Small factories and parts stores keep their goods on legged racks and have people push them to the line. They want a driverless vehicle that goes in under a rack, lifts it, carries it off and can turn beneath it while the rack keeps its heading. We sell through dealers, whose fitters repair it on site with hand tools. They must be able to change any wheel or the whole lift without sending the vehicle back.

The racks are 0.9 m square, with legs at the corners and nothing between them. The sites already have printed codes on the floor and under the middle of each rack. The vehicle must read both from its own centre, also while it carries. It charges itself at a dock.

| Need | Target or limit |
|---|---|
| Volume | 1,500 a year |
| Works cost | 6,000 euros at most |
| Load | 600 kg, its centre up to 80 mm off the middle and 900 mm above the floor |
| Rack, given | 700 mm clear between legs, underside 330 mm above the floor |
| Lift | legs at least 25 mm off the floor, in 3 s |
| Quarter turn of a full rack | 2.5 s |
| Speed | 1.7 m/s empty, 1.3 m/s loaded |
| Stop for a person ahead, loaded | within 2.5 m, on a dusty floor |
| Circle swept when turning on the spot | 900 mm |
| Floor | sealed concrete, dips and crests of 4 mm |
| Shift | 8 h at a mean draw of 180 W, from 48 V |
| Mass | 150 kg at most |
| Safety | ISO 3691-4 |

# The design

**What the rack leaves me**

The rack gives me 330 mm of height and 700 of width. I take 300 for the lowered top and 626 over the bumpers, which leaves 30 above and 37 on each side. A stroke of 60 brings the top to 360, so the legs hang 30 clear. To turn between the legs, the body gets ends that are arcs about its centre. At 810 long it then sweeps a circle of 810, and the legs' inner corners stand 495 from the centre.

The codes decide the middle. One camera must look down and one up on the same axis, so nothing solid may stand there.

**Grip that grows with the load**

Two driven wheels on the cross axis and four casters let it spin on the spot. Loaded, it weighs 735 kg, and a dusty floor gives a friction of perhaps 0.4. The usual answer is to press each drive unit down with a spring. For a useful 900 N on each wheel, two springs would need 1,800 N, but the empty vehicle weighs only 1,324 N. They would lift it off its casters.

So each drive wheel shares a rocker with the front caster of its side, and the body stands on the rockers' pivots, 175 mm ahead of the wheels, and on the two rear casters. A trailing front caster touches the floor at 252, so the wheel takes 77/252 of what its pivot bears. A centred load puts 5,886 × 266/441 / 2 = 1.78 kN on each pivot, and 540 N of that reaches the wheel. The vehicle's own weight and a 480 N spring under each rocker's nose add about 360 N, which is also what the wheel has when empty.

With the load 80 mm aft the wheel keeps 740 N. Braking pulls at the tyre, 90 mm below the pivot, and takes some of that away; about 650 N is left, enough for 0.7 m/s². I plan the scanner's field for 0.6.

The rocker swings freely from -2 to +1.5 degrees, so the wheel drops 6 and rises 4.6 mm. Polyurethane buffers end the travel, and a screw with a hardened washer stops the wheel before the tyre meets its arch.

Accelerating 735 kg at 1 m/s² takes 735 / 2 × 0.075 = 28 Nm a wheel. A 750 W servo motor on a 12:1 wheel reducer gives 2.39 × 12 × 0.94 = 27 Nm rated and 81 peak, and the reducer bears 100. On a wheel of 150 mm, 250 rpm is 1.96 m/s.

**Lifting round an open middle**

A central screw would stand in the cameras' way. A scissor folded down to 10 degrees would need 6.3 / tan 10° = 36 kN of push. Four screws with a belt would work, but that is four nuts, four bearing sets and a belt to tension, and the cost aim speaks against it.

I use one crank. Its throw is 30, and half a turn is the whole stroke. A connecting rod swings the rear cross shaft, two tie rods carry the swing to the front shaft, and four arms of 60 mm push the lift frame up through short links. With about 40 kg of moving parts, the crank needs 640 × 9.81 × 0.03 = 188 Nm plus friction. A 400 W motor on 200:1 gives 1.27 × 200 × 0.9 = 229 Nm rated, and its drive is limited to the reducer's 290. Half a turn takes 2 s. At both ends the crank is at dead centre, so the brake holds almost nothing.

The shafts are 42CrMo4, to be nitrided, with 25 mm journals. They bend under the overhung arms, so they run in sealed spherical roller bearings, in two cast cheeks that arch over the wheel motors. The arms are investment cast in 42CrMo4, because a hub 48 long on a plate of 16 would waste most of a milled block. Rods and links are laser-cut S355 with lined bushes, the cheapest parts that do the job.

Links alone would let the frame drift. Two hardened 30 mm rods, 320 apart, slide in bronze bushes on a bridge across the cheeks. The turntable's 320 Nm limit puts 1 kN on each, and braking up to 0.7 kN more, if one rod takes all that the tyres give. Raised, that is 1.7 kN × 87 mm, or 56 MPa in the rod.

**Turning the rack**

A four-point slewing ring with a 390 mm bore carries the plate and leaves the upper camera its view through a 108 mm hole. Its 164 outside teeth mesh with a pinion of 20; with a 20:1 reducer that is 164:1 in all, which gives 187 Nm rated and 110 degrees/s. The tyres set the limit here: braked, with the load 80 aft, they hold 2 × 740 × 0.4 × 0.286 = 169 Nm. A full rack has about 81 kg m², so a quarter turn takes 1.8 s. The plate carries no wiring, so it needs no slip ring. It is 8 mm aluminium 6061 under 5 mm of rubber.

**Structure and covers**

The base carries nearly everything, at many heights: pedestals, domes for the rear casters, spring seats and pads. Steel of the same sections would weigh nearly three times the casting's 12 kg or so and bring the vehicle close to 160 kg. I cast it in A356. At 1,500 a year a gravity die pays and a pressure die hardly would, and A356 takes a T6 treatment. The process asks for 2 degrees of draft, 2 mm of stock on milled faces and a 10 mm floor that feeds the bosses. Rockers, cheeks and lift frame are made in the same way.

The covers are injection-moulded PC-ABS with 3 mm walls: two skirts, a one-piece band, front and rear panels and a shroud. Seams of 1.2 take up their scatter. EPDM bumpers with air tubes go round both ends.

**Power, safety and leads**

A 48 V, 30 Ah pack lies across the rear. The dock's contacts sit high in the rear face, behind their own contactor. The safety scanner stands at the front, in the slot between a low deck and the plate. Nothing but the bumper watches the rear, so reversing is held to 0.3 m/s. A rack reaches 45 mm past that bumper, so the safety controller must bar reversing unless the lift is down; so far it only limits the speed. The vehicle can turn beneath the rack instead.

Leads from rear to front lie in two sheet troughs outside the lift, the 48 V supply on the left. The turntable motor's leads make free loops that follow the stroke, and the wheel motors' leads have slack for the rockers.

**Building and mending it**

Rear casters, buffers, springs, bumpers and skirts go onto the base first, then the complete rockers and the electrics. Lift and turntable are built on the bench as one module, which two dowels place and eight screws hold from below. Battery, front tray, harness, rear panel, the band with the front panel on it, scanner, shroud and plate follow.

Casters unscrew from below. A drive wheel comes off behind its snap-on cover. The lift comes out whole, upward, once plate and covers are off and its leads unplugged. Isolator and main fuses stand behind a hatch in the left side, which can also be reached under a rack.

**Check against the brief**

- Load: met by calculation for standing level. Braking at 1 m/s² shifts a load 900 mm up by 92 mm; with the 80 allowed that is 172, and the body stays level to about 195 ahead. Fatigue of the lift shafts is to be tested: I estimate a safety of 1.35 for plain ones with the load 100 ahead. For shafts that hold up a rack 1.5 is usual, so these must be nitrided, which their material entry doesn't say yet. Handbooks give at least 1.3 times the fatigue strength for that at a shoulder of this size, so 1.35 × 1.3 = 1.75; thicker journals would need cheek bosses that foul the gear guard.
- Rack: met, 626 wide and 300 high. Legs 30 mm clear in 2 s: met.
- Quarter turn: met, 1.8 s before friction.
- Speed: met, 1.96 m/s empty and 1.5 loaded, where the safety controller caps it.
- Stop: to be tested. From 1.5 m/s I expect 0.15 m of response, 1.88 of braking and 0.1 of margin, so 2.1 m.
- Swept circle: met, 810 mm.
- Codes: to be tested. Both cameras look along the centre line; the upper one must read at 99 mm from its lens under a standing rack and at 129 under a raised one.
- Dock: to be tested. The funnel round the contacts has to catch the plug as the vehicle backs in.
- Floor: met for 4 mm waves. Lips are a weak spot: to start with both front casters against a 2 mm edge takes about 1 kN, a friction of 0.55. With the 0.4 of a dusty floor it stalls there. Do your sites have such lips? If so, larger front casters or pivots further back have to be worked out.
- Shift: to be tested; missed as the pack ages. 48 × 30 / 180 = 8.0 h, with no reserve for an ageing pack. At 80% capacity, 24 Ah, it lasts 6.4 h, and a larger pack finds no room between lift and rear panel. So I have it top up at the dock in a break: half an hour at 20 A adds 10 Ah, for 48 × (24 + 10) / 180 = 9.1 h; that the aged cells take 20 A is still to be checked.
- Mass: met, 135 kg.
- ISO 3691-4: missed as it stands. The scanner looks out about 250 mm above the floor and so over the standard's lying test body of 200 mm; a person lying down is left to the bumper. The scanner must sit lower, with its beam well under 200 mm; how wide it then sees through a slot in the front panel has to be worked out. Reversing with the lift up must be barred too.
- Repair on site: met for wheels and casters. The lift can be changed there too, but I estimate it at 55 kg, so hand tools alone won't do: it needs a small hoist. Can your dealers' fitters bring one? The price of covers without a battery door is that they come off to change the pack.
- Works cost: not costed; the parts have to be priced against the 6,000 euros before release. The single lift motor, the gravity dies and the laser-cut rods serve it.

The model that follows doesn't have the lower scanner, the bar on reversing or the nitriding yet, and that holds up its release.

design.py (build123d, millimetres) builds the pieces and their assembly, and ends with product, the parts list, where each made piece names the folder of its shop programs. Its other words: bodies: what moves as one, the first standing still; joins: how the copies of a body hold; joints: a tree, each at 0 in the pose drawn; stops: copies that meet at the end of a range; loops: pins that close a linkage; couples: gears, screws, belts and cables; rolls: how it runs on the floor; springs: their two ends; cables: drawn only; order: each copy with the way it comes from, and how far; show: about six seconds of the product at work; along: threaded on before the wire is fixed; carries: the load of its use; yearly: how many are made in a year; spec: the ratings, loads, sizes and flows of such a product; drives: what moves each axis; tools: tool points with their payload; unit: two parts of one bought reducer or screw. Part 1 of 4:

FILE: design.py
import functools
import math

from build123d import *


# X is forward, Y left, Z up; the origin is on the floor between the drive wheels.

# ---------------------------------------------------------------- skin
body_r, body_half, corner_r = 392, 308, 100  # plan at the waist: the ends are arcs about the centre
lean = 2  # the sides lean in by this angle
wall, seam = 3, 1.2  # the seams take up the scatter of the cast rim, the posts and the mouldings
inner_r, edge_break = wall / 2, 0.5  # in the covers' hollow corners; on cut edges that a hand meets
floor_z, rim_z, waist_z, band_z, deck_z, slope_z, roof_z = 25, 40, 66, 221, 229, 260, 277
roof_inset, roof_blend, brow_blend = 24, 4, 2  # the shroud's edge and foot are rounded, and the front panel's upper edge
nose_x, nose_r, nose_corner = 306, 600, 60  # front wall of the shroud, behind the laser
arch_r = 83
bumper_r, bumper_half, bumper_corner, bumper_z, bumper_h, bumper_end = 405, 313, 135, 21, 19, 172
air_tube_d, air_notch_y, bumper_lip = 6, 140, 14
panel_z, panel_low, panel_high = 107, 253, 277  # front panel: lower edge, half widths below and above
recess_depth, recess_bevel = 5, 4
recess_half = [(232, 120), (249, 214), (80, 214), (66, 172)]
pocket_x, pocket_floor = 320, [(142, 131.5), (200, 131.5), (206, 184.5), (145, 184.5)]
pocket_mouth_x, pocket_mouth = 372, [(113, 126), (205, 126), (212, 187), (126, 187)]
button_y, button_z = 173, 158
eye_x, eye_y, eye_z = 366, 98, 152
strip_shape = [(100, 195), (235, 195), (238, 209), (106, 209)]
strip_slot = [(112, 199), (228, 199), (228, 205), (112, 205)]
chin = [(-78, waist_z), (78, waist_z), (69, 74), (-69, 74)]  # where the front skirt rises into the band
port_y, port_z, port_w, port_h = 43, 56, 30, 11
window_y, window_z, window_w, window_h = 233, 54, 32, 12
side_button_z = 190
rear_z, rear_low, rear_high = 139, 213, 205  # rear panel: upper edge, half widths below and above
rear_pocket_x, rear_pocket, rear_stop_y, sounder_x, sounder_y, rear_mid_z = -336, 56, 153, -369, 100, 103
display_x, display_z, display_w, display_h = -382, 93, 114, 76  # bezel round a 4.3 inch glass of 105.5 x 67.2
tongue_z, tongue_half, rear_recess = 48, 68, (139, 118, 62)  # the panel reaches down into the skirt for it
charge_half = [(70, 190), (86, band_z), (70, roof_z)]
charge_back_x, charge_floor_x, charge_z, contact_y, pilot_z = -356, -372, 240, 22, 9
hatch_x, hatch_z, hatch_half, hatch_screw = -140, 160, 47, 36  # service hatch in the band's left side
laser_x, laser_z, laser_size, laser_gap, laser_rim = 349, 190, 60, 38, 3
plate_r, plate_half, plate_corner, plate_z, plate_t, facing_t = 375, 290, 110, 287, 8, 5
plate_hole_d, plug_d, plate_turn = 108, 24, -5
label_x, label_size = 234, (84, 126)

stop_hole, button_hole, eye_hole = 22.3, 19.2, 12.2  # panel holes for 22, 19 and 12 mm devices
tab_hole, tab_pads = 3.8, {1: seam + 0.3, -1: seam + 0.1}  # front and rear
posts, post_z, dimple = [(x, way * y) for x, y in ((130, 264), (-204, 254)) for way in (1, -1)], 48, 3
cover_washer = (6.4, 18, 1.6)  # ISO 7093 M6, under the screws that bear on plastic
skirt_screws = {end: [(end * x, way * y) for x, y in ((358, 110), corner, (145, 290)) for way in (1, -1)] for end, corner in ((1, (278, 250)), (-1, (238, 277)))}
wide_hole, wide_washer = 5.5, (4.3, 12, 1)  # in skirts and gear guard: the holes take up the mouldings' scatter of 1 over their length; ISO 7093 M4
gate_x = 375  # each skirt is gated on a lug inside the base's rim, where the vestige touches nothing
panel_screws = [(x, way * y) for x, y in ((360, 66), (294, 222)) for way in (1, -1)]
rear_screws, rear_tab_z = [(-356, 76), (-356, -76), (-325, -180)], 70
stop_posts, stop_bracket_z = [(-317.5, 138), (-317.5, 166)], 80
skirt_ribs, skirt_rib_z = (100, 185), 72
charge_screws = [(-346, 45), (-346, -45)]

# ---------------------------------------------------------------- running gear
wheel_d, wheel_w, wheel_y, tread_t = 150, 36, 268, 8
axle_z = wheel_d / 2
web_from, web_to, hub_bore, hub_pilot, hub_screw_r = 8, 18, 116, 32, 25
snap_z, snap_barb, snap_w, snap_t = 23, 0.6, 8, 1.6
front_caster, rear_caster = (270, 156), (-248, 194)  # as far out as their sweep allows
caster_d, caster_trail, caster_z, caster_plate_r, caster_screw_r = 65, 18, 88, 54, 45
# The body stands on the rockers' pivots and the rear casters. It stays level under 600 kg that lie 195 ahead of the middle, 205 to a side or 225 aft; at 225 ahead or to a side it rests
# on a tail buffer, 2.4 or 0.9 degrees over, with both drive wheels still down. A centred load 1 m up bears 2 m/s2 sideways; one that lies 100 off bears 1 m/s2 in any direction.
pivot_x, pivot_z, pivot_d, pivot_flat = 175, 90, 20, 7
pivot_screw_y, pivot_from, pivot_to = (154, 274), 169, 259
rocker_in, rocker_out, rocker_under, rocker_swing = 228, 252, 86, (-2, 1.5)  # the wheel drops 6 and rises 4.6
reducer_pilot, reducer_screw = 80, 40
# The nose buffer cushions a wheel's rise. On a crest the drive wheels carry everything: each rocker's tail then meets the washer of its limit screw, before the tyre reaches its arch.
buffers, buffer_d, buffer_h = [(-76, 240), (318, 94)], 30, 30  # under tail and nose
limit_swing, limit_sleeve, limit_washer = 1.9, (8.4, 13), (8.4, 23, 4)  # the screw clamps a DIN 6340 washer on a sleeve, which passes through the tail and its hollow buffer
limit_seat_d, limit_seat, buffer_bore, tail_hole, tail_eye_r, tail_top = 13.1, 2, 12.5, 16, 15, 106  # the buffer grips the sleeve
# A spring under each rocker's nose, 44 N/mm and 480 N as fitted, keeps 360 N on its drive wheel when the robot is empty. Loaded, the wheel has 900 N: on a dusty floor (0.4) that brakes at 1.1 m/s2.
spring_at, spring_wire, spring_d, spring_coils, spring_free, spigot_h = (252, 236), 4.5, 33, 4, 52, 8

# ---------------------------------------------------------------- lift and turntable
stroke = 60
throw, arm_l, arm_swing, tie_lead = stroke / 2, 60, 30, 15
lug_x, shaft_z, crank_z, link_l = 132, 197, 95, 50
arm_reach = arm_l * math.cos(math.radians(arm_swing))
shaft_x = (arm_reach - lug_x, arm_reach + lug_x)
arm_pin_z = shaft_z - throw
lug_z, rod_l = arm_pin_z + link_l, shaft_z - crank_z
cheek_y, cheek_t, pad_z, bridge_z, bridge_t = 120, 20, 45, 177, 12
cheek_screws, cheek_dowels, bridge_screw_x = (-184, -68, 68, 184), (-84, 164), 27
dowel_slot, dowel_seat = (8, 6.02), 10  # the rear dowel places the left cheek; the front one stands in a slot, and only aligns it
bearing_bore, bearing_d, bearing_w, bearing_corner, bearing_y = 25, 52, 23, 1, 114  # BS2-2205-2RS
bearing_seat, bearing_housing = bearing_bore + 0.01, bearing_d - 0.02  # k5, and N7 in the left cheek, which locates the shafts
floating_housing, bearing_float = bearing_d + 0.02, 0.6  # G7 in the right cheek, with end float
cross_x, cross_z, cross_t, cross_h, cross_screw = -62, 107, 16, 70, 25
arm_y, arm_t, hub_l, hub_r, eye_r = 168, 16, 48, 25, 17
pin_d, collar_t, link_t, link_r, bush_d, link_play = 16, 2, 12, 16, 18, 0.4
# Two keys in each arm, which count as one and a half: 45 MPa with the load centred, 102 with it 225 to the right.
key_w, key_h, key_l, key_seat = 8, 7, 45, 4  # DIN 6885 A
crank_t, crank_bore, crank_r, gear_pilot, gear_screw_r = 34, 32, 28, 80, 50
# The turntable's 320 N m put 1 kN on each guide and braking 0.7 kN more: 1.2 MPa in the bush, 57 MPa in the raised rod, 26 MPa in its seat.
guide_y, guide_d, guide_z, guide_seat, guide_bush_d, guide_bush_l, guide_screw_r = 160, 30, 127, 34, 38, 55, 26
frame_under, frame_web, frame_z, frame_r, lug_screw = 237, 248, 255, 219, 20
ring_bore, ring_split, ring_h, ring_screw_r, plate_screw_r = 390, 433, 28, 205, 230
module, ring_teeth, pinion_teeth, face_w, pinion_bore, pinion_angle = 3, 164, 20, 20, 16, 238
gear_z = plate_z - ring_h
mesh_r = module * (ring_teeth + pinion_teeth) / 2
turn_pilot, turn_screw_r, ear_r, home_r = 40, 26, 35, 150
# The gear guard's skirt runs in a collar on the roof; fully raised, it leaves a slit of 3.
guard_r, guard_lobe_r, guard_wall, guard_z, guard_gap, collar_h = 253, 36.5, 2.5, 224, 3, 4
guard_seat_z, guard_screw_r, guard_angles = 250, 232, (25, 90, 155, 205, 270, 335)
wheel_ratio, lift_ratio, turn_ratio = 12, 200, 20
# Servo motors: flange, spigot, bolt circle, bolt, shaft, shaft length, length with brake and encoder.
servo_750, servo_400 = (80, 70, 90, 6, 19, 35, 135), (60, 50, 70, 5, 14, 30, 118)

# ---------------------------------------------------------------- electrics, all
battery_at, battery_size, dome_z, sheet_t, strap_w = (-258, -35), (104, 340, 114), 100, 2, 60
battery_pad, pad_gap = (50, 40, 3), 2  # foam, squeezed by a third
battery_screws = [(battery_at[0] + dx, y) for y in (182, -218) for dx in (-12, 12)]
tray_z, tray_from, tray_to = 120, 226, 312
tray_posts = [(x, way * y) for x, y in ((258, 24), (240, 268)) for way in (1, -1)]
bracket_t, bracket_screws, laser_screw = 3, [(284, 18), (284, -18)], 20
board_at, board_size, board_screw, board_z = (272, 96), (76, 120), (33, 55), 128
camera_ear, camera_screw, camera_h, light_d, light_hole = 32, 17, 28, 64, 22
# Units on two screws: middle, direction of the screws' line, half their distance.
drives = [((126, y), 0, 55) for y in (66, 22, -22, -66)]
contactors = [((-114, 238), 90, 27), ((-162, 238), 90, 27)]
switches = [((328, 0), 90, 21), ((-334, 0), 90, 21)]
converter, gyro, service = ((-262, 0), 0, 46), ((280, 0), 90, 20), ((362, 0), 90, 16)
computer, controller, distributor = ((271, -100), 90, 60), ((258, 64), 0, 41), ((228, 0), 90, 34)
fuse_y, fuse_size, fuse_ear = 268, (82, 36, 52), 49  # the isolator and the fuses stand on two posts behind the hatch
fuse_posts = [(hatch_x + way * fuse_ear, fuse_y) for way in (1, -1)]
trough_y, trough_z, trough_ends, trough_w, trough_h = 222, 175, (-92, 184), 48, 28
trough_posts = [(x, side * (trough_y - 10)) for side in (1, -1) for x in (-80, 130)]
static_at, lead_post, window_d = (-60, 0), (-258, -268), 124

# ---------------------------------------------------------------- shop standards
draft, stock, root_r = 2, 2, 2  # die castings: draft angle, machining stock and radius of the inside corners
shut_off = 3.5  # lean of the faces on which the halves of a mould shut
pitch = {3: 0.5, 4: 0.7, 5: 0.8, 6: 1, 8: 1.25, 12: 1}
clear = {3: 3.4, 4: 4.5, 5: 5.5, 6: 6.6, 8: 9}
cap_head = {3: 5.5, 4: 7, 5: 8.5, 6: 10, 8: 13}
clinch_hole = {3: 4.2, 4: 5.4, 5: 6.4}
circlips = {16: (15.2, 1, 21), 20: (19, 1.2, 26), 25: (23.9, 1.2, 32)}  # DIN 471: groove, thickness, outside
UP, DOWN, LEFT, RIGHT, FRONT, BACK = (0, 0, 1), (0, 0, -1), (0, 1, 0), (0, -1, 0), (1, 0, 0), (-1, 0, 0)
ON, UNDER = (Align.CENTER, Align.CENTER, Align.MIN), (Align.CENTER, Align.CENTER, Align.MAX)


# ---------------------------------------------------------------- helpers
def slope(angle):
    return math.tan(math.radians(angle))


def polar(r, angle, about=(0, 0)):
    return about[0] + r * math.cos(math.radians(angle)), about[1] + r * math.sin(math.radians(angle))


def ring_of(r, count, first=0, about=(0, 0)):
    return [polar(r, first + 360 * k / count, about) for k in range(count)]


def corners(x, y, about=(0, 0)):
    return [(about[0] + i * x, about[1] + j * y) for i, j in ((1, 1), (-1, 1), (-1, -1), (1, -1))]


def feet(*units):
    return [polar(half, angle + turn, middle) for middle, angle, half in units for turn in (0, 180)]


def at(point, way=UP, x=None):
    """A place whose Z points the given way."""
    return Location(Plane(tuple(point), x_dir=x or (LEFT if abs(way[0]) > 0.9 else FRONT), z_dir=way))


def level(points, z, way=UP):
    return [at((*p, z), way) for p in points]


def holes(places, d, depth, lead=0):
    """Plain holes down from each place, with a lead-in chamfer if one is given."""
    with Locations(*places):
        Cylinder(d / 2, depth, align=UNDER, mode=Mode.SUBTRACT)
        if lead:
            Cone(d / 2, d / 2 + lead, lead, align=UNDER, mode=Mode.SUBTRACT)


def tapped(places, d, depth):
    """Blind threads, with the tap drill three pitches deeper."""
    holes(places, d, depth)
    holes(places, round(d - pitch[d], 1), depth + 3 * pitch[d])


def countersunk(places, d, depth):
    """Seats for ISO 10642 screws."""
    holes(places, clear[d], depth, (2.24 * d - clear[d]) / 2)


def turned(points):
    """A solid of revolution about Z from (radius, z) points."""
    with BuildPart() as part:
        with BuildSketch(Plane.XZ):
            with BuildLine():
                Polyline(*points, close=True)
            make_face()
        revolve(axis=Axis.Z)
    return part.part


def lobe(circles, grow=0, z=0):
    """The outline stretched round circles (x, y, r), which are given anticlockwise."""
    pairs = list(zip(circles, [*circles[1:], circles[0]]))
    with BuildSketch(Plane.XY.offset(z)) as sketch:
        if len(circles) == 1:
            with Locations(circles[0][:2]):
                Circle(circles[0][2] + grow)
        else:
            normals = [math.degrees(math.atan2(b[1] - a[1], b[0] - a[0]) - math.acos((a[2] - b[2]) / math.dist(a[:2], b[:2]))) for a, b in pairs]
            with BuildLine():
                for k, (a, b) in enumerate(pairs):
                    CenterArc(a[:2], a[2] + grow, normals[k - 1], (normals[k] - normals[k - 1]) % 360)
                    Line(polar(a[2] + grow, normals[k], a), polar(b[2] + grow, normals[k], b))
            make_face()
    return sketch.sketch


def round_at(points, r):
    return [(*p, r) for p in points]


def drafted(circles, root, tip, angle=draft):
    """A rib, boss or pocket that has the size of its circles at its tip and widens toward its root."""
    with BuildPart() as part:
        loft([lobe(circles, abs(tip - root) * slope(angle), root), lobe(circles, 0, tip)], ruled=True)
    return part.part


def parted(circles, low, parting, high):
    """A wall that is drafted both ways from a die's parting."""
    with BuildPart() as part:
        loft([lobe(circles, 0, low), lobe(circles, max(parting - low, high - parting) * slope(draft), parting), lobe(circles, 0, high)], ruled=True)
    return part.part


def inside_edges(shape):
    """The edges where two faces meet in a hollow corner."""
    sides = {}
    for face in shape.faces():
        for edge in face.edges():
            sides.setdefault(edge, []).append(face)
    turn = lambda edge, a, b: a.normal_at(edge @ 0.5).cross(b.normal_at(edge @ 0.5)).dot(edge % 0.5)
    return ShapeList(edge for edge, faces in sides.items() if len(faces) == 2 and turn(edge, *faces) < -0.2)


def mouths(shape):
    """The edges round the openings in a shape's faces."""
    return [edge for face in shape.faces() for wire in face.inner_wires() for edge in wire.edges()]


def outline(front, rear, half, z=0):
    """Two straight sides closed by an arc at each end; an end is (its tip's distance, radius, corner radius)."""
    with BuildSketch(Plane.XY.offset(z)) as sketch:
        with BuildLine():
            ends = []
            for way, (tip, radius, corner) in ((1, front), (-1, rear)):
                angle, heading = math.degrees(math.asin((half - corner) / (radius - corner))), 90 - 90 * way
                centre = (way * (tip - radius), 0)
                CenterArc(centre, radius, heading - angle, 2 * angle)
                CenterArc(polar(radius - corner, heading + angle, centre), corner, heading + angle, 90 - angle)
                CenterArc(polar(radius - corner, heading - angle, centre), corner, heading - 90, 90 - angle)
                ends.append(polar(radius - corner, heading + angle, centre)[0])
            for y in (half, -half):
                Line((ends[0], y), (ends[1], y))
        make_face()
    return sketch.sketch


def barrel(radius, half, corner, z=0):
    return outline((radius, radius, corner), (radius, radius, corner), half, z)


def inset_at(z):
    return (z - waist_z) * slope(lean)


def plan(inset, z):
    return barrel(body_r - inset, body_half - inset, corner_r - inset, z)


@functools.cache
def hull(low, high, depth=0):
    """The body between two heights, the given depth below its skin."""
    with BuildPart() as part:
        loft([plan(inset_at(z) + depth, z) for z in (low, high)], ruled=True)
    return part.part


def rim_plan(inset, z):
    """The base's outline, which keeps one distance from the bumpers' all round."""
    back = bumper_r - body_r + inset
    return barrel(bumper_r - back, bumper_half - back, bumper_corner - back, z)


def rim_hull(low, high, depth=0):
    with BuildPart() as part:
        loft([rim_plan(inset_at(z) + depth, z) for z in (low, high)], ruled=True)
    return part.part


def both(half):
    """A symmetric figure from its (y, z) corners on the left, given from below."""
    return [*half, *[(-y, z) for y, z in reversed(half)]]


def sided(points, side):
    return points if side > 0 else [(-y, z) for y, z in reversed(points)]


def figure(points, radius, grow, x, inner=0):
    """A figure across X from its (y, z) corners, anticlockwise, grown all round; outer corners get the radius, inner ones their own."""
    grown, outer = [], []
    for before, here, after in zip([points[-1], *points], points, [*points[1:], points[0]]):
        a, b = (Vector(here) - Vector(before)).normalized(), (Vector(after) - Vector(here)).normalized()
        grown.append(Vector(here) + Vector(a.Y + b.Y, -a.X - b.X) * (grow / (1 + a.dot(b))))
        outer += grown[-1:] * (a.cross(b).Z > 0)
    with BuildSketch(Plane.YZ.offset(x)) as sketch:
        with BuildLine():
            Polyline(*grown, close=True)
        make_face()
        if radius:
            fillet([v for v in sketch.vertices() if any((Vector(v) - p).length < 1e-4 for p in outer)], radius + grow)
        if inner:
            fillet([v for v in sketch.vertices() if any((Vector(v) - p).length < 1e-4 for p in grown)], inner - grow)
    return sketch.sketch


def prism(points, start, end, radius=0, grow=0, taper=0, inner=0):
    """That figure drawn along X; with a taper it widens toward the end."""
    with BuildPart() as part:
        loft([figure(points, radius, grow, start, inner), figure(points, radius, grow + abs(end - start) * slope(taper), end, inner)], ruled=True)
    return part.part


def oblong(y, z, w, h):
    return [(y - w / 2, z - h / 2), (y + w / 2, z - h / 2), (y + w / 2, z + h / 2), (y - w / 2, z + h / 2)]


def block(x0, x1, y0, y1, z0, z1):
    return Solid.make_box(abs(x1 - x0), abs(y1 - y0), abs(z1 - z0), Plane((min(x0, x1), min(y0, y1), min(z0, z1))))


def cut_pocket(pocket, way, depth, mouth=True):
    """Takes a pocket out of a cover's body that lies so deep below the skin, and rounds what will be hollow corners. Its floor lies that way."""
    floor = pocket.faces().sort_by(Axis((0, 0, 0), way))[-1]
    add(pocket.fillet(inner_r + depth, floor.edges()), mode=Mode.SUBTRACT)
    if depth and mouth:
        fillet(edges(Select.NEW), inner_r)


def finger(point, r=8):
    """Circles for a lug that reaches from the side wall in to a screw."""
    x, y = point
    return [(x, y, r), (x, math.copysign(body_half, y), r + 4) if abs(x) < 220 else (*polar(body_r, math.degrees(math.atan2(y, x))), r + 4)]


# ---------------------------------------------------------------- covers
panel_shape = both([(panel_low, panel_z), (panel_high, band_z), (panel_high, deck_z + 20)])
rear_shape = both([(rear_low + 1, waist_z - 10), (rear_high, rear_z)])
charge_shape = both(charge_half)
ledge = 11  # the band's flanges


def front_notch():
    return prism(both([(panel_low, panel_z), (panel_high, band_z), (panel_high + 22, band_z), (panel_high + 22, band_z + 30)]), 230, 420, 12, inner=6)


def rear_notch(grow=0):
    return prism(rear_shape, -280, -420, 8, grow)


def tongue(grow=0):
    return prism(both([(tongue_half, tongue_z), (tongue_half + 3, waist_z + 14)]), -360, -420, 4, grow)


def charge_notch():
    return prism(both([charge_half[0], (charge_half[1][0] + 8, band_z + 15)]), -325, -420, 8)


def hatch_notch(grow=0):
    return Pos(hatch_x, 0, 0) * Rot(0, 0, 90) * prism(both([(hatch_half, hatch_z), (hatch_half + (band_z + 15 - hatch_z) * slope(shut_off), band_z + 15)]), body_half - 25, body_half + 10, 6, grow)


def chin_notch(grow=0):
    return prism(both([(chin[1][0] + 9, waist_z - 8), chin[2]]), 360, 420, 3, grow)


def arch():
    with BuildPart() as part:
        with BuildSketch(Plane.XZ):
            with BuildLine():
                crown = CenterArc((0, axle_z), arch_r, 2, 176)
                Polyline(crown @ 1, (-arch_r - 2, rim_z), (arch_r + 2, rim_z), crown @ 0)
            make_face()
        extrude(amount=body_half + 20, both=True)
    return part.part


def band_moulding():
    """The orange ring. Flanges and lugs inside it carry the front panel and the charge housing, and hang it on the posts."""
    top = band_z - wall
    with BuildPart() as part:
        add(hull(waist_z + seam, band_z))
        add(hull(waist_z - 1, top, wall), mode=Mode.SUBTRACT)
        fillet(inside_edges(part.part), inner_r)
        extrude(plan(inset_at(band_z) + ledge, top - 1), wall + 2, mode=Mode.SUBTRACT)
        add([front_notch(), rear_notch(), charge_notch(), hatch_notch(), chin_notch(), arch()], mode=Mode.SUBTRACT)
        for z, points, way, half in ((band_z, posts, 0, 0), (panel_z, panel_screws, 1, panel_low - 14), (charge_half[0][1], charge_screws, -1, charge_half[0][0] - 10)):
            with BuildPart():
                if way:
                    add(block(way * 280, way * 420, -half, half, z - wall, z))
                    extrude(plan(inset_at(z) + ledge, z - wall), wall, mode=Mode.SUBTRACT)
                for point in points:
                    extrude(lobe(finger(point, 7 if way else 9), 0, z - wall), wall)
                add(hull(z - wall - 1, z + 1, wall / 2), mode=Mode.INTERSECT)
            if way:
                fillet(inside_edges(part.part).filter_by_position(Axis.Z, z - wall - 0.1, z - wall + 0.1).filter_by(lambda edge: edge.length > half), inner_r)
                add([drafted([(*p, 3.6)], z - wall, z - 12, 1) for p in points])
                with Locations(*level(points, z)):
                    Cylinder(5, tab_pads[way], align=ON)
                holes(level(points, z + tab_pads[way]), 3, 15)
        holes(level(posts, band_z), clear[6], wall)
    return part.part


def make_band():
    with BuildPart() as part:
        add(band_moulding())
        holes([side_place(side) * Pos(0, 0, 1) for side in (1, -1)], button_hole, wall + 2)
    return part.part


def side_place(side):
    return at((0, side * (body_half - inset_at(side_button_z)), side_button_z), (0, side, slope(lean)))


hatch_mid_z = (hatch_z + band_z) / 2 - 4
hatch_screws = [at((hatch_x + way * hatch_screw, body_half - inset_at(hatch_mid_z) - dimple, hatch_mid_z), LEFT) for way in (1, -1)]


def hatch_body(depth):
    with BuildPart() as part:
        add(hull(hatch_z - 40, band_z + 40, depth))
        with Locations(*[place * Pos(0, 0, -depth) for place in hatch_screws]):
            Cone(4.5 + depth, 6 + depth, 8, align=ON, mode=Mode.SUBTRACT)
    return part.part


def make_hatch():
    """Two screws open it to the battery's isolator and the fuses, also under a rack."""
    with BuildPart() as part:
        add(hatch_body(0))
        add(hatch_body(wall), mode=Mode.SUBTRACT)
        add(hatch_notch(-seam), mode=Mode.INTERSECT)
        split(bisect_by=Plane.XY.offset(band_z - seam), keep=Keep.BOTTOM)
        holes(hatch_screws, clear[4], wall)
    return part.part


def shroud_section(inset, depth, z):
    back = (z - deck_z) * slope(lean) + depth
    return outline((nose_x - back, nose_r - back, nose_corner - depth), (body_r - inset - depth, body_r - inset - depth, corner_r - inset - depth), body_half - inset - depth, z)


def shroud_body(depth, low):
    with BuildPart() as part:
        loft([shroud_section(inset_at(deck_z) + 1.5, depth, deck_z - depth), shroud_section(roof_inset, depth, slope_z - depth / 3), shroud_section(roof_inset + 0.6, depth, roof_z - depth)], ruled=True)
        fillet(part.edges().group_by(Axis.Z)[-1], roof_blend - depth)
        add(block(-420, 420, -340, 340, low, deck_z - depth))
        fillet(inside_edges(part.part).filter_by_position(Axis.Z, low, deck_z - depth + 0.1), roof_blend + depth)
        add(hull(low, roof_z + 1, depth), mode=Mode.INTERSECT)
        add([drafted([(*p, cover_washer[1] / 2 + 0.5 + depth)], roof_z + 1, roof_z - dimple - depth, 10) for p in posts], mode=Mode.SUBTRACT)
    return part.part


pinion_at = polar(mesh_r, pinion_angle)
guard_screws = [polar(guard_screw_r, angle) for angle in guard_angles]
ear = round_at([pinion_at, polar(ring_bore / 2, pinion_angle)], ear_r)
guard_outlines = [[(0, 0, guard_r)], round_at([pinion_at, polar(guard_r - 20, pinion_angle)], guard_lobe_r)]
roof_hole_r = guard_r + guard_wall + guard_gap + 0.5


def guard_shapes(grow, root, tip, angle):
    """Round the gear ring and round the pinion, so much larger than the guard's inside."""
    return [drafted([(x, y, r + grow) for x, y, r in circles], root, tip, angle) for circles in guard_outlines]


def roof_openings():
    """Room for the gear guard, for the laser, and for the charge housing."""
    return [*guard_shapes(roof_hole_r - guard_r, roof_z + collar_h + 1, roof_z - wall - 1, 1),
            drafted(round_at(corners(laser_gap - 4, laser_gap - 4, (laser_x + 6, 0)), 4), deck_z + laser_rim + 1, band_z - 1),
            prism(both([(charge_half[1][0] + 0.5, band_z - 1), (charge_half[2][0], roof_z + 1)]), charge_back_x + seam, -420)]


def make_shroud():
    """The black top: a low deck for the laser's field in front, and a sloping hood under the plate."""
    with BuildPart() as part:
        add(shroud_body(0, band_z))
        add(shroud_body(wall, band_z - 1), mode=Mode.SUBTRACT)
        add(drafted(round_at(corners(laser_gap - 4, laser_gap - 4, (laser_x + 6, 0)), 7), deck_z, deck_z + laser_rim, 20) & hull(deck_z, deck_z + laser_rim + 1, wall + seam + 1))
        add(guard_shapes(roof_hole_r - guard_r + wall, roof_z - 1, roof_z + collar_h, 2))
        add(roof_openings(), mode=Mode.SUBTRACT)
        add(block(230, 420, -panel_high - seam, panel_high + seam, band_z - 1, deck_z + 1) - hull(band_z - 2, deck_z + 2, wall + seam), mode=Mode.SUBTRACT)
        holes(level(posts, roof_z - dimple), clear[6], wall)
    return part.part


def skirt_windows(way):
    windows = [prism(oblong(side * window_y, window_z, window_w, window_h), way * 290, way * 420, 2, 0, 0.5) for side in (1, -1)]
    return windows + [prism(oblong(side * port_y, port_z, port_w, port_h), 380, 420, 4, 0, 0.5) for side in (1, -1) if way > 0]


def skirt_room(grow=0):
    """Inside the skirt; its wall thins upward, so that the flange draws."""
    with BuildPart() as part:
        loft([plan(wall - grow, rim_z + wall), plan(wall - 0.5 - grow, 80)], ruled=True)
        fillet(part.edges().group_by(Axis.Z)[0], inner_r)
    return part.part


def skirt(way):
    screws = skirt_screws[way]
    with BuildPart() as part:
        add(hull(rim_z, waist_z))
        if way > 0:
            add(hull(waist_z, 80) & chin_notch(-seam))
        else:
            add(tongue(), mode=Mode.SUBTRACT)
        add(skirt_room(), mode=Mode.SUBTRACT)
        with BuildPart(mode=Mode.SUBTRACT):  # flange and lugs
            extrude(plan(10, rim_z), wall)
            for circles in [finger(point, 7) for point in screws] + [finger((way * gate_x, 0), 4)]:
                extrude(lobe(circles, 0, rim_z), wall, mode=Mode.SUBTRACT)
        split(bisect_by=Plane((way * (arch_r + 1), 0, rim_z), z_dir=(way, 0, -slope(1))))
        for x in skirt_ribs:  # they back the band's lower edge against a kick
            for near, far, top in ((8.8, 5, skirt_rib_z), (5.6, 2, waist_z)):
                add([drafted([(way * x, side * (body_half - inset), 0.8) for inset in (near, far)], rim_z + 1, top, 0.5) for side in (1, -1)])
        add(skirt_windows(way), mode=Mode.SUBTRACT)
        holes(level(screws, rim_z + wall), wide_hole, wall)
    return part.part


def make_front_skirt():
    return skirt(1)


def make_rear_skirt():
    return skirt(-1)


def front_body(depth):
    """The front panel's face, the given depth below its skin: a shallow, bevelled recess with two pockets and two eyes in it."""
    with BuildPart() as part:
        add(hull(panel_z - 10, deck_z + 10, depth))
        add(prism(both(recess_half), 280, 400, 4, depth, 0.6) - hull(panel_z - 9, deck_z + 9, recess_depth + depth), mode=Mode.SUBTRACT)
        chamfer(mouths(part), recess_bevel - 0.6 * depth)
        if depth:
            fillet(mouths(part), inner_r)
        for side in (1, -1):
            cut_pocket(loft([figure(sided(pocket_floor, side), 3, depth, pocket_x - depth), figure(sided(pocket_mouth, side), 3, depth, pocket_mouth_x + 4)], ruled=True, mode=Mode.PRIVATE), BACK, depth)
            with Locations(at((eye_x - depth, side * eye_y, eye_z), FRONT)):
                Cone(8 + depth, 8.5 + depth, 20, align=ON, mode=Mode.SUBTRACT)
    return part.part


def tab(point, z, way, root=400, width=16, height=wall):
    """A flat tab on a panel's back, drawn along X and screwed down; a narrow, high one is a web."""
    return prism(oblong(point[1], z + height / 2, width, height), point[0] - way * 7, way * root, 0, -12 * slope(0.55), 0.55)


panel_tab_z, charge_tab_z = panel_z + tab_pads[1], charge_half[0][1] + tab_pads[-1]


def make_front_panel():
    with BuildPart() as part:
        add(front_body(0))
        split(bisect_by=Plane.XY.offset(deck_z), keep=Keep.BOTTOM)
        fillet(part.edges().group_by(Axis.Z)[-1], brow_blend)
        add(front_body(wall), mode=Mode.SUBTRACT)
        add(prism(panel_shape, 230, 420, 12, -seam), mode=Mode.INTERSECT)
        add([tab(p, panel_tab_z, 1) & hull(panel_z - 1, panel_z + 5, wall / 2) for p in panel_screws])
        holes(level(panel_screws, panel_tab_z + wall), tab_hole, wall)
        for y, d in ((-button_y, stop_hole), (button_y, button_hole)):
            holes([at((pocket_x, y, button_z), FRONT)], d, wall)
        holes([at((eye_x, side * eye_y, eye_z), FRONT) for side in (1, -1)], eye_hole, wall)
        add([prism(sided(strip_slot, side), 290, 400, 1) for side in (1, -1)], mode=Mode.SUBTRACT)
    return part.part


def light_strip(side):
    """A smoked lens on the floor of the recess, with a rib that reaches into the panel's slot for the LEDs."""
    with BuildPart() as part:
        add(prism(sided(strip_shape, side), 400, 280, 2.2, -0.7, 0.6))
        add(hull(190, 215, recess_depth - 2.5), mode=Mode.INTERSECT)
        add(hull(189, 216, recess_depth), mode=Mode.SUBTRACT)
        add(prism(sided(strip_slot, side), 280, 400, 0, -2.25) & hull(191, 214, recess_depth - 1) - hull(189, 216, recess_depth + 1.5))
    return part.part


def make_left_light_strip():
    return light_strip(1)


def make_right_light_strip():
    return light_strip(-1)


stop_places = [at((pocket_x, -button_y, button_z), FRONT), at((rear_pocket_x, rear_stop_y, rear_mid_z), BACK)]
sounder_place = at((sounder_x, sounder_y, rear_mid_z), BACK)


def rear_body(depth):
    with BuildPart() as part:
        add(hull(rim_z, rear_z + 10, depth))
        add(prism(oblong(rear_recess[0], rear_mid_z, *rear_recess[1:]), -310, -400, 6, depth / 3, 0.6) - hull(rim_z - 1, rear_z + 9, depth + 1), mode=Mode.SUBTRACT)
        cut_pocket(prism(oblong(rear_stop_y, rear_mid_z, rear_pocket, rear_pocket), rear_pocket_x + depth, -400, 5, depth, 1.5), FRONT, depth)
        cut_pocket(prism(oblong(0, display_z, display_w + 2 * inner_r, display_h + 2 * inner_r), display_x + depth, -400, 3, depth, 3), FRONT, depth)
        cut_pocket(sounder_place * Pos(0, 0, -depth) * Solid.make_cone(17 + depth, 18 + depth, 25), FRONT, depth, mouth=False)
    return part.part


def braced_tab(point):
    """A tab between two webs on the rear panel's back, rounded at its root."""
    x, y = point
    low, high = rear_tab_z - 3, rear_tab_z + 17
    with BuildPart() as room:
        add(hull(low - 1, high + 1, wall - 0.1))
        add([tab(point, rear_tab_z, -1, width=24), *[tab((x, y + dy), rear_tab_z, -1, width=2, height=14) for dy in (11, -11)]], mode=Mode.SUBTRACT)
        fillet(mouths(room), inner_r)
    with BuildPart() as part:
        add(hull(low, high, wall - 0.5))
        add(block(-300, -400, y - 15, y + 15, low - 1, high + 1), mode=Mode.INTERSECT)
        add(room.part, mode=Mode.SUBTRACT)
    return part.part


def make_rear_panel():
    """Carries the display, the rear stop button and the sounder."""
    with BuildPart() as part:
        add(rear_body(0))
        add(rear_body(wall), mode=Mode.SUBTRACT)
        add(rear_notch(-seam) - block(-280, -420, -300, 300, 0, waist_z + seam) + tongue(-seam), mode=Mode.INTERSECT)
        add([braced_tab(point) for point in rear_screws])
        holes(level(rear_screws, rear_tab_z + wall), clear[6], wall)
        holes([stop_places[1], sounder_place], stop_hole, wall)
        add(prism(oblong(0, display_z, display_w - 5, display_h - 5), display_x - 1, display_x + wall + 1, 2), mode=Mode.SUBTRACT)
    return part.part


def charge_body(depth, back):
    with BuildPart() as part:
        add(prism(charge_shape, -400, back, 8, -seam - depth - (charge_back_x + 400) * slope(1), 1))
        add(hull(180, roof_z + 5, depth), mode=Mode.INTERSECT)
        if depth:
            fillet(part.faces().sort_by(Axis.X)[0].edges(), inner_r)
        cut_pocket(prism(oblong(0, charge_z, 100, 44), charge_floor_x + depth, -400, 6, depth, 8), FRONT, depth)
    return part.part


contact_places = [at((charge_floor_x, side * contact_y, charge_z), BACK) for side in (1, -1)]
pilot_places = [at((charge_floor_x, 0, charge_z + way * pilot_z), BACK) for way in (1, -1)]


def make_charge_housing():
    """The bulge in the rear face; its funnel leads the dock's plug onto the contacts."""
    with BuildPart() as part:
        add(charge_body(0, charge_back_x))
        add(charge_body(wall, charge_back_x + 1), mode=Mode.SUBTRACT)
        add([tab(p, charge_tab_z, -1, 0.5 - charge_back_x) for p in charge_screws])
        holes(level(charge_screws, charge_tab_z + wall), tab_hole, wall)
        holes(contact_places, 8.3, wall)
        holes(pilot_places, 4.3, wall)
    return part.part


def bumper_groove(grow=0):
    with BuildPart() as part:
        extrude(rim_plan(inset_at(rim_z) - air_tube_d - 0.6 - grow, bumper_z + (bumper_h - air_tube_d) / 2 - grow), air_tube_d + 1 + 2 * grow)
    return part.part


def make_bumper():
    """A rubber channel, bonded to the base's rim and by a lip to its underside. The air tube fills its groove from end to end, so that a touch squeezes it."""
    with BuildPart() as part:
        extrude(barrel(bumper_r, bumper_half, bumper_corner, bumper_z), bumper_h)
        fillet(part.edges().filter_by(Plane.XY), 8)
        add([rim_hull(floor_z, rim_z + 1), rim_hull(bumper_z - 1, floor_z + 1, bumper_lip), bumper_groove()], mode=Mode.SUBTRACT)
        split(bisect_by=Plane.YZ.offset(bumper_end))
    return part.part


plate_screws = ring_of(plate_screw_r, 8)[1:]  # the eighth would lie under the type plate


def make_load_plate():
    with BuildPart() as part:
        extrude(barrel(plate_r, plate_half, plate_corner), plate_t)
        holes([at((0, 0, plate_t))], plate_hole_d, plate_t)
        chamfer(part.edges().group_by(Axis.Z)[0], edge_break)  # the facing covers the upper edges
        countersunk(level(plate_screws, plate_t), 8, plate_t)
        holes([at((*flag_at, plate_t))], 6, plate_t)  # thread for the home switch's flag
    return part.part


flag_at = polar(home_r, 180)


def make_facing():
    """Anti-slip rubber, with a window over the type plate and a hole over each screw."""
    with BuildPart() as part:
        with BuildSketch():
            add(barrel(plate_r, plate_half, plate_corner))
            Circle(plate_hole_d / 2, mode=Mode.SUBTRACT)
            with Locations((label_x, 0)):
                RectangleRounded(*label_size, 2, mode=Mode.SUBTRACT)
            with Locations(*plate_screws):
                Circle(plug_d / 2, mode=Mode.SUBTRACT)
        extrude(amount=facing_t)
    return part.part


def make_screw_plug():
    """Pushed into the facing, and prised out to reach the screw."""
    with BuildPart() as part:
        Cylinder((plug_d + 0.8) / 2, facing_t, align=ON)
    return part.part


# ---------------------------------------------------------------- base, all inside
floor_top, well_r, dome_r, dome_wall, dowel_depth = 35, 61, 57, 6.5, 11
casters = [(x, side * y) for x, y in (front_caster, rear_caster) for side in (1, -1)]
caster_screws = [ring_of(caster_screw_r, 4, 45, c) for c in casters]
caster_seat_d = 2 * caster_plate_r + 2
pivot_screws = [(pivot_x, side * y) for side in (1, -1) for y in pivot_screw_y]
cheek_mid = cheek_y + cheek_t / 2
cheek_screw_points = [(x, side * cheek_mid) for side in (1, -1) for x in cheek_screws]
cheek_dowel_points = [(x, cheek_mid) for x in cheek_dowels]  # the left cheek alone locates the lift
# A buffer meets its rocker at the end of the swing.
buffer_gaps = [round((abs(x - pivot_x) + buffer_d / 2) * slope(abs(swing)), 1) for (x, _), swing in zip(buffers, rocker_swing)]
buffer_points = [(x, side * y, z) for side in (1, -1) for (x, y), z in zip(buffers, [rocker_under - buffer_h - gap for gap in buffer_gaps])]
tail_points, nose_points = buffer_points[::2], buffer_points[1::2]
limit_screws = [p[:2] for p in tail_points]
limit_foot, limit_z = tail_points[0][2] - limit_seat, tail_top + round((pivot_x - buffers[0][0] + limit_washer[1] / 2) * slope(limit_swing), 1)
spring_points = [(spring_at[0], side * spring_at[1], pad_z) for side in (1, -1)]
spigot_r = spring_d / 2 - spring_wire - 1
post_points = fuse_posts + tray_posts + rear_screws + stop_posts + trough_posts + [lead_post]
unit_screws = feet(*drives, *contactors, *switches, converter, gyro, service, controller, distributor)
all_skirt_screws = skirt_screws[1] + skirt_screws[-1]
drive_ribs = [[(x, -72, 6), (x, 72, 6)] for x, _ in feet(drives[0])]
# Pads that are milled flat: their circles and their height.
base_pads = [([(*p, 6)], pad_z) for p in post_points] + [([(*p, 7)], post_z) for p in posts] + [([(*p, 5.5)], pad_z) for p in unit_screws[2 * len(drives):]] + [(rib, pad_z) for rib in drive_ribs]
base_pads += [(round_at([(x, side * cheek_mid) for x in xs], 10), pad_z) for side in (1, -1) for xs in (cheek_screws[:1], (cheek_dowels[0], cheek_screws[1]), cheek_screws[2:3], (cheek_dowels[1], cheek_screws[3]))]
base_pads += [([(x, y, buffer_d / 2 - 1)], z) for x, y, z in buffer_points]
pedestals, pedestal_z, pivot_slot = [[(x - 6, y, 9), (x + 6, y, 9)] for x, y in pivot_screws], dome_z + stock, pivot_d + 0.04
base_drains = [(x, side * y) for x, y in ((-170, 80), (210, 226)) for side in (1, -1)]  # they also hold the casting down on the mill
pad_margin = 1.5
cross_rib_x = 204
rib_lines = [((-60, 0), (-60, 204)), ((-60, 204), (-94, 262)), ((-94, 262), (-94, 298)), ((62, 0), (62, 204)), ((62, 204), (96, 262)),
             ((pivot_x, 274), (pivot_x, 298)), ((-204, 246), (-204, 298)), ((96, 262), (pivot_x, 266)), (buffers[1], (372, buffers[1][1] - 12))]
# High ribs, each with its circles and its top: the two spines past the camera's window, the wall between a rocker's pedestals, and the webs from the cheeks' feet to pedestal and dome.
high_ribs = [([(-72, 46, 5.5), (54, 46, 5.5)], 62), ([(-cross_rib_x, 45, 4), (cross_rib_x, 45, 4)], 42), ([(pivot_x, y, 4) for y in pivot_screw_y], 62), ([(cross_rib_x, 151, 4), (pivot_x, 155, 4)], 62),
             ([(150, 132, 13), (190, 132, 13), (pivot_x, 160, 13)], 43), ([(-208, 150, 16), (-196, 126, 12), (-160, 131, 8)], 43)]
high_ribs += [([(x, cheek_mid, 7.5) for x in xs], 43) for xs in (cheek_screws[:2], cheek_screws[2:])]  # under the cheeks; they also feed the inner feet from the risers at the outer ones
cross_ribs, cross_rib_z = [[(way * cross_rib_x, y, 4) for y in (-151, 151)] for way in (1, -1)], 62  # from dome to dome and from pedestal to pedestal


def base_openings():
    """Through the floor: the camera's window, the casters' wells, and the bays of the drive units, rockers and wheels."""
    bays = [round_at(corners(44, 32), 5)] + [[(*c, well_r)] for c in casters[:2]]
    for side in (1, -1):
        bays += [round_at(corners(half - 5, 100, (0, side * (y + 105))), 5) for half, y in ((49, 55), (58, 208), (arch_r, 262))]
        bays += [[(way * 346, side * air_notch_y, 5), (way * 400, side * air_notch_y, 5)] for way in (1, -1) if way == side]
    return [drafted(bay, 60, floor_z) for bay in bays]


def dome_rooms():
    return [drafted([(*c, dome_r)], floor_z, caster_z - stock) for c in casters[2:]]


@functools.cache
def base_casting():
    with BuildPart() as part:
        add(rim_hull(floor_z, rim_z))
        add(hull(floor_z, rim_z) & drafted(round_at(corners(bumper_end - 6, body_half + 10), 5), floor_z, rim_z))
        loft([rim_plan(12, floor_top), rim_plan(11.5, rim_z)], ruled=True, mode=Mode.SUBTRACT)
        with BuildPart():  # ribs and pads without their root fillets
            add([drafted([(x0, side * y0, 3.5), (x1, side * y1, 3.5)], floor_top, rim_z - 0.5) for (x0, y0), (x1, y1) in rib_lines for side in (1, -1)])
            add([drafted([(*c, well_r + 7)], floor_top, rim_z + 2) for c in casters[:2]])
            add([drafted(finger(p, 6), floor_top, rim_z) for p in all_skirt_screws])
            add(rim_hull(floor_z, 60, 5), mode=Mode.INTERSECT)
        add([drafted([(x, side * y, r) for x, y, r in circles[::side]], floor_top, top) for circles, top in high_ribs for side in (1, -1)])
        add([drafted(circles, floor_top, cross_rib_z) for circles in cross_ribs])
        add([drafted(circles, floor_top, pedestal_z) for circles in pedestals])
        add([drafted([(x, y, r)], floor_top, z + high) for x, y, z in spring_points for r, high in ((spring_d / 2 + 1, 0), (spigot_r, spigot_h))])
        add([drafted(circles, floor_top, z + stock) for circles, z in base_pads])
        add([drafted([(*c, dome_r + dome_wall)], floor_top, dome_z + stock) for c in casters[2:]])
        add(dome_rooms() + base_openings(), mode=Mode.SUBTRACT)
    return part.part

def make_base():
    """The ribbed floor of the robot, with slotted pedestals that hold the rockers' pins square, and domes into which the rear casters are screwed from below."""
    with BuildPart() as part:
        add(base_casting())
        add([Solid.extrude(lobe(circles, pad_margin, z).face(), (0, 0, stock + 1)) for circles, z in base_pads], mode=Mode.SUBTRACT)
        add([block(x - pivot_slot / 2, x + pivot_slot / 2, y - 12, y + 12, pivot_z - pivot_flat, pedestal_z) for x, y in pivot_screws], mode=Mode.SUBTRACT)
        holes(level(casters[2:], dome_z + stock), 2 * dome_r + 20, stock)
        holes(level(casters[2:], caster_z), caster_seat_d, stock + 1)
        for points, d in ((caster_screws[2] + caster_screws[3], 8), (battery_screws, 6)):
            holes(level(points, dome_z), d, dome_z - caster_z)
        holes(level(cheek_screw_points, floor_z, DOWN), clear[8], pad_z - floor_z)
        holes(level(cheek_screw_points, floor_z, DOWN), 15, 9, edge_break)
        holes(level(cheek_dowel_points, pad_z), 6, dowel_depth, 0.5)
        holes(level(base_drains, floor_z, DOWN), clear[6], floor_top - floor_z, edge_break)
        tapped(level(pivot_screws, pivot_z - pivot_flat), 8, 20)
        holes([at(p) for p in tail_points], limit_seat_d, limit_seat, 0.5)
        holes(level(limit_screws, limit_foot), 8, limit_foot - floor_z)
        tapped(level(post_points, pad_z) + level(posts, post_z) + [at(p) for p in nose_points], 6, 11)
        tapped(level(unit_screws, pad_z), 4, 11)
        tapped(level(all_skirt_screws, rim_z) + level([static_at], floor_z, DOWN), 4, 8)
    return part.part


# ---------------------------------------------------------------- rockers and wheels
rocker_mid, rocker_boss, rocker_face, rocker_top = (rocker_in + rocker_out) / 2, 20, 56, 130
reducer_screws = corners(reducer_screw, reducer_screw, (0, axle_z))
pivot_bush_d, pivot_bush_l, pivot_flange = 23, 20, 1.5
reducer_core = reducer_pilot / 2 - stock
rocker_rib, rocker_rib_z = [(pivot_x + 8, 214, 20), (front_caster[0] + 12, front_caster[1] - 16, 6)], 112
arm_top, boss_faces = dome_z, (2 * rocker_boss + 2, 33)  # the outer and the inner end of the boss are faced so wide


@functools.cache
def rocker_casting():
    """The left rocker; it parts at the pivot's height."""
    web = [(-40, rocker_mid, 14), (pivot_x, rocker_mid, 14)]
    seat = round_at(caster_screws[0], 11)
    root = pivot_x + 31
    arms = [[seat[2], seat[3], seat[0], (root, 224, 12.4), (root, 182, 12)], [(pivot_x + 2, 182, 11.5), (root + 4, 182, 11.5), (root + 4, 240, 11.5), (pivot_x + 2, 240, 11.5)],
            [(root + 30, 200, 16), (*spring_at, spring_d / 2 + 3), (root + 6, 234, 14)], [(*polar(20, 270, front_caster), 18), (*buffers[1], buffer_d / 2 + 1), (*polar(20, 0, front_caster), 18)]]
    with BuildPart() as part:
        add(parted(web, floor_z, pivot_z, rocker_top))
        with BuildSketch(Plane.XZ):
            Polygon((-70, 20), (48, 20), (48, floor_z), (56, 50), (pivot_x - 10, pivot_z - 16), (pivot_x, pivot_z - 16), (pivot_x, pivot_z + 16), (pivot_x - 10, pivot_z + 16), (48, 131), (-70, 131), align=None)
        extrude(amount=-300, mode=Mode.INTERSECT)
        with BuildPart():
            with Locations(at((pivot_x, pivot_from - stock, pivot_z), LEFT)):
                Cylinder(rocker_boss, pivot_to - pivot_from + 2 * stock, align=ON)
            ends = [(pivot_from - stock, 1), (pivot_to + stock, -1)]
            add(prism([(y + way * abs(z) * slope(draft), pivot_z + z) for y, way in ends for z in (25 * way, 0, -25 * way)], pivot_x - 25, pivot_x + 25), mode=Mode.INTERSECT)
        for circles in arms:
            add(parted(circles, rocker_under, pivot_z, arm_top))
        tail = [round_at([buffers[0], (-40, buffers[0][1])], 11.5), [(*buffers[0], tail_eye_r)]]
        add([parted(circles, rocker_under, pivot_z, tail_top) for circles in tail])
        add([drafted(circles, arm_top - 1, rocker_rib_z, 15) for circles in (rocker_rib, [(*caster_screws[0][1], 7)])])
        add(drafted([(*spring_at, spigot_r)], rocker_under, rocker_under - spigot_h))  # centres the spring
        add(rocker_cores(), mode=Mode.SUBTRACT)
    return part.part


def rocker_cores():
    """The reducer's and the pivot's bores are cored by one slide."""
    return [at((0, rocker_in - 10, axle_z), LEFT) * Solid.make_cone(reducer_core - 2, reducer_core, rocker_out - rocker_in + 20),
            at((pivot_x, pivot_from - 5, pivot_z), LEFT) * Solid.make_cone(pivot_bush_d / 2 - stock - 2, pivot_bush_d / 2 - stock, pivot_to - pivot_from + 10)]


def make_left_rocker():
    """Carries a drive unit behind its pivot and a caster ahead of it, so that the wheel takes three tenths of what the pivot bears; a spring lifts its nose."""
    with BuildPart() as part:
        add(rocker_casting())
        for y, way in ((rocker_in, -1), (rocker_out, 1)):
            add(block(-rocker_face, rocker_face, y, y + way * 10, 0, 140), mode=Mode.SUBTRACT)
        holes([at((0, rocker_out, axle_z), LEFT)], reducer_pilot, rocker_out - rocker_in)
        holes([at((0, rocker_in, axle_z), RIGHT)], reducer_pilot, 1, 0.5)
        holes([at((x, rocker_out, z), LEFT) for x, z in reducer_screws], clear[8], rocker_out - rocker_in)
        holes([at((pivot_x, pivot_to + stock, pivot_z), LEFT)], boss_faces[0], stock)
        holes([at((pivot_x, pivot_from - stock, pivot_z), RIGHT)], boss_faces[1], stock)
        holes([at((pivot_x, pivot_to, pivot_z), LEFT), at((pivot_x, pivot_from, pivot_z), RIGHT)], pivot_bush_d, pivot_to - pivot_from, 0.5)
        holes([at((*casters[0], caster_z))], caster_seat_d, stock + 1)
        holes(level(caster_screws[0], caster_z, DOWN), 8, rocker_rib_z - caster_z)
        holes([at((*buffers[0], rocker_under), DOWN)], tail_hole, tail_top - rocker_under, 0.5)
    return part.part


def make_right_rocker():
    with BuildPart() as part:
        add(mirror(make_left_rocker(), Plane.XZ, mode=Mode.PRIVATE))
    return part.part


spring_l = rocker_under - pad_z


def make_rocker_spring():
    return make_sleeve(spring_d - 2 * spring_wire, spring_d, spring_l)


pivot_end = 10
pivot_l = pivot_screw_y[1] - pivot_screw_y[0] + 2 * pivot_end
pivot_start = pivot_screw_y[0] - pivot_end
pivot_grooves = (pivot_from - pivot_flange - 0.1 - circlips[pivot_d][1] - pivot_start, pivot_to + pivot_flange + 0.1 - pivot_start)
pivot_flat_l = 2 * pivot_end + 0.5
running = 0.04  # play of pins in their bushes


def groove(d, z, outside):
    """Takes a DIN 471 groove out of a shaft."""
    with Locations((0, 0, z - 0.05)):
        add(turned([(circlips[d][0] / 2, 0), (outside, 0), (outside, circlips[d][1] + 0.1), (circlips[d][0] / 2, circlips[d][1] + 0.1)]), mode=Mode.SUBTRACT)


def make_pivot_pin():
    with BuildPart() as part:
        Cylinder((pivot_d - running) / 2, pivot_l, align=ON)
        chamfer(part.edges().filter_by(GeomType.CIRCLE), 1)
        for z in pivot_grooves:
            groove(pivot_d, z, pivot_d)
        for z0, z1 in ((0, pivot_flat_l), (pivot_l - pivot_flat_l, pivot_l)):
            add([block(way * pivot_flat, way * pivot_d, -pivot_d, pivot_d, z0, z1) for way in (1, -1)], mode=Mode.SUBTRACT)
        holes([at((pivot_flat, 0, z), FRONT) for z in (pivot_end, pivot_l - pivot_end)], clear[8], 2 * pivot_flat)
    return part.part


hub_d = wheel_d - 2 * tread_t
hub_screws = ring_of(hub_screw_r, 6)


def make_wheel_hub():
    r, inner, pilot = hub_d / 2, hub_bore / 2, hub_pilot / 2
    with BuildPart() as part:
        add(turned([(inner, 0), (r, 0), (r, wheel_w), (inner + 1, wheel_w), (inner, wheel_w - 1), (inner, snap_z + 1.5), (inner + 1, snap_z + 1.5), (inner + 1, snap_z - 1.5), (inner, snap_z - 1.5),
                    (inner, web_to), (pilot, web_to), (pilot, web_from + 0.5), (pilot + 0.5, web_from), (inner, web_from)]))
        holes(level(hub_screws, web_to), clear[6], web_to - web_from)
    return part.part


def make_tyre():
    """Polyurethane, moulded onto the hub."""
    with BuildPart() as part:
        Cylinder(wheel_d / 2, wheel_w, align=ON)
        fillet(part.edges().filter_by(GeomType.CIRCLE), 3)
        Cylinder(hub_d / 2, wheel_w, align=ON, mode=Mode.SUBTRACT)
    return part.part


cover_t, cover_lip = 3, hub_bore / 2 - 0.1
snap_l, snap_return, snap_lead, pilot_h = 16, 30, 15, 4


def snap_ring():
    """The fingers' section, all round: the bead's back leans on the edge of the hub's groove."""
    edge, tip = snap_z + 1.5 - wheel_w, cover_lip + snap_barb
    crest = edge - (tip - hub_bore / 2) / slope(snap_return)
    nose = tip - (snap_l + crest - 0.3) * slope(snap_lead)
    return turned([(cover_lip - snap_t, 0), (cover_lip - snap_t + 0.15, -snap_l), (nose, -snap_l), (tip, crest - 0.3), (tip, crest), (cover_lip, crest + snap_barb / slope(snap_return)), (cover_lip, 0)])


def make_wheel_cover():
    """A plain disc on four fingers of 5 N each, which snap into the hub's groove. Their beads slope both ways, so that a blade in the notch behind its rim prises it off."""
    with BuildPart() as part:
        Cylinder(hub_d / 2, cover_t, align=ON)
        fillet(part.edges().sort_by(Axis.Z)[-1], 1.5)
        for ring, width, mode in ((turned([(cover_lip - 2, 0), (cover_lip - 1.8, -pilot_h), (cover_lip - 0.3, -pilot_h), (cover_lip, 0)]), snap_w + 8, Mode.SUBTRACT), (snap_ring(), snap_w, Mode.INTERSECT)):
            with BuildSketch(Plane.XY.offset(1), mode=Mode.PRIVATE) as cross:
                Rectangle(hub_d, width)
                Rectangle(width, hub_d)
            with BuildPart():
                add(ring)
                extrude(cross.sketch, -snap_l - 2, mode=mode)
        with Locations(Rot(0, 0, 135) * Pos(hub_d / 2, 0, 0)):
            Box(14, 12, 1.2, align=ON, mode=Mode.SUBTRACT)
    return part.part


# ---------------------------------------------------------------- lift
gear_screws = ring_of(gear_screw_r, 4, 45, (-lug_x, crank_z))
tie_eye = polar(arm_l, tie_lead - 90)
cross_screws = [(cross_x, cross_z + way * cross_screw) for way in (1, -1)]
bearing_depth = bearing_y + bearing_w - cheek_y
# The two switches see the rear tie eye come to its lowered and its raised place; the encoder counts on from their edges.
limit_points = [polar(arm_l, tie_lead - 90 + way * arm_swing, (shaft_x[0], shaft_z)) for way in (1, -1)]
cheek_web, bridge_half, boss_r = 9, 40, 36
cheek_low = pad_z - stock + 10
cheek_lobes = [[(-186, cheek_low, 10), (-64, cheek_low, 10), (shaft_x[0], shaft_z, boss_r), (-140, 105, 56)],
               [(-70, 138, 10), (140, 138, 10), (140, bridge_z + stock - 10, 10), (-70, bridge_z + stock - 10, 10)],
               [(64, cheek_low, 10), (186, cheek_low, 10), (186, 160, 10), (64, 160, 10)],
               [(122, 130, 26), (shaft_x[1], shaft_z, boss_r), (70, 165, 12)]]
cheek_pockets = [[(74, 84, 6), (174, 84, 6), (174, 132, 6), (74, 132, 6)], [(-16, 142, 4), (50, 142, 4), (50, 146, 4), (-16, 146, 4)], [(84, 156, 6), (138, 156, 6), (138, 184, 6)]]
cheek_cores = [[(x, shaft_z, 20)] for x in shaft_x] + [[(-lug_x, crank_z, gear_pilot / 2 - stock - 1)]]
dowel_places = [at((x, pad_z, -cheek_t / 2), RIGHT) for x in cheek_dowels]
cheek_clamps, clamp_sink = [(-108, 166), (116, 62), (166, 152)], 6  # sunk holes, which hold the casting down on the mill


def cheek_sinks():
    return [drafted([(*p, 9)], -stock, clamp_sink, 5) for p in cheek_clamps]


@functools.cache
def cheek_casting():
    """The right cheek; it lies on its inner face, with the robot's Z along Y."""
    with BuildPart() as part:
        add([drafted(circles, -stock, cheek_t) for circles in cheek_lobes])
        add([drafted(circles, cheek_t, cheek_web, 5) for circles in cheek_pockets], mode=Mode.SUBTRACT)
        add([drafted(circles, cheek_t, -stock) for circles in cheek_cores], mode=Mode.SUBTRACT)
        add(cheek_sinks(), mode=Mode.SUBTRACT)
        fillet(inside_edges(part.part), root_r)
    return part.part


def cheek(housing, depth):
    with BuildPart() as part:
        add(cheek_casting())
        add([block(-250, 250, 0, 250, -5, 0), block(-250, 250, 0, pad_z, -5, 25), block(-bridge_half, bridge_half, bridge_z, 190, -5, 25)], mode=Mode.SUBTRACT)
        bearings = level([(x, shaft_z) for x in shaft_x], 0, DOWN)
        holes(bearings, housing, depth, 0.5)
        holes(bearings, bearing_d - 6, cheek_t)
        holes(level(cross_screws, cheek_t), clear[8], cheek_t)
        holes(level(cheek_clamps, cheek_t), clear[6], cheek_t)
        tapped([at((x, pad_z, cheek_t / 2), RIGHT) for x in cheek_screws], 8, 18)
        tapped([at((way * bridge_screw_x, bridge_z, cheek_t / 2), LEFT) for way in (1, -1)], 8, 20)
    return part.part


def make_right_cheek():
    """Holds the two limit switches. It slides off its bearings, which frees the lift's motor."""
    with BuildPart() as part:
        add(cheek(floating_housing, bearing_depth + bearing_float))
        holes(level(limit_points, cheek_t), 12, cheek_t)
    return part.part


def make_left_cheek():
    """Holds the cross shafts' bearings and the lift's gearmotor."""
    with BuildPart() as part:
        add(mirror(cheek(bearing_housing, bearing_depth), Plane.XY, mode=Mode.PRIVATE))
        holes([dowel_places[0]], 6, dowel_seat, 0.5)
        with BuildSketch(Plane(dowel_places[1])):
            SlotOverall(*dowel_slot)
        extrude(amount=-dowel_seat, mode=Mode.SUBTRACT)
        chamfer(part.edges(Select.LAST).group_by(Axis.Y)[0], 0.5)
        holes([at((-lug_x, crank_z, 0))], gear_pilot, cheek_t, 0.5)
        countersunk(level(gear_screws, -cheek_t, DOWN), 8, cheek_t)
    return part.part


cross_thread, cross_tie_places = 18, [at((cross_t / 2, y, cross_h / 2 - 6), FRONT) for y in (60, -76, -100)]  # holes for the ties of the lift's own leads


def make_cross_member():
    """Stands between the cheeks beside the lift's reducer, and takes the 340 N m with which the overhung crank would tip the left cheek."""
    with BuildPart() as part:
        Box(cross_t, 2 * cheek_y, cross_h)
        tapped([at((0, side * cheek_y, way * cross_screw), (0, side, 0)) for side in (1, -1) for way in (1, -1)], 8, cross_thread)
        holes(cross_tie_places, 5, cross_t)
    return part.part


shaft_d, hub_out = 30, arm_y + hub_l / 2
shaft_half, journal = hub_out + 4.5, bearing_bore - 0.02


def make_lift_shaft():
    """The rods bend it at every lift, so its shoulders have the largest radius that the bearings' corners clear."""
    with BuildPart() as part:
        Cylinder(journal / 2, 2 * shaft_half)
        chamfer(part.edges().filter_by(GeomType.CIRCLE), 1)
        Cylinder(bearing_seat / 2, 2 * (bearing_y + bearing_w))
        Cylinder(shaft_d / 2, 2 * bearing_y)
        fillet(inside_edges(part.part).filter_by_position(Axis.Z, -bearing_y - 1, bearing_y + 1), bearing_corner)
        for z in (hub_out + 0.05, -hub_out - 0.05 - circlips[bearing_bore][1]):
            groove(bearing_bore, z, shaft_d)
        for way in (1, -1):
            with BuildSketch(Plane.YZ.offset(way * (bearing_bore / 2 - key_seat))):
                with Locations((0, arm_y), (0, -arm_y)):
                    SlotOverall(key_l, key_w, rotation=90)
            extrude(amount=way * key_h, mode=Mode.SUBTRACT)
    return part.part
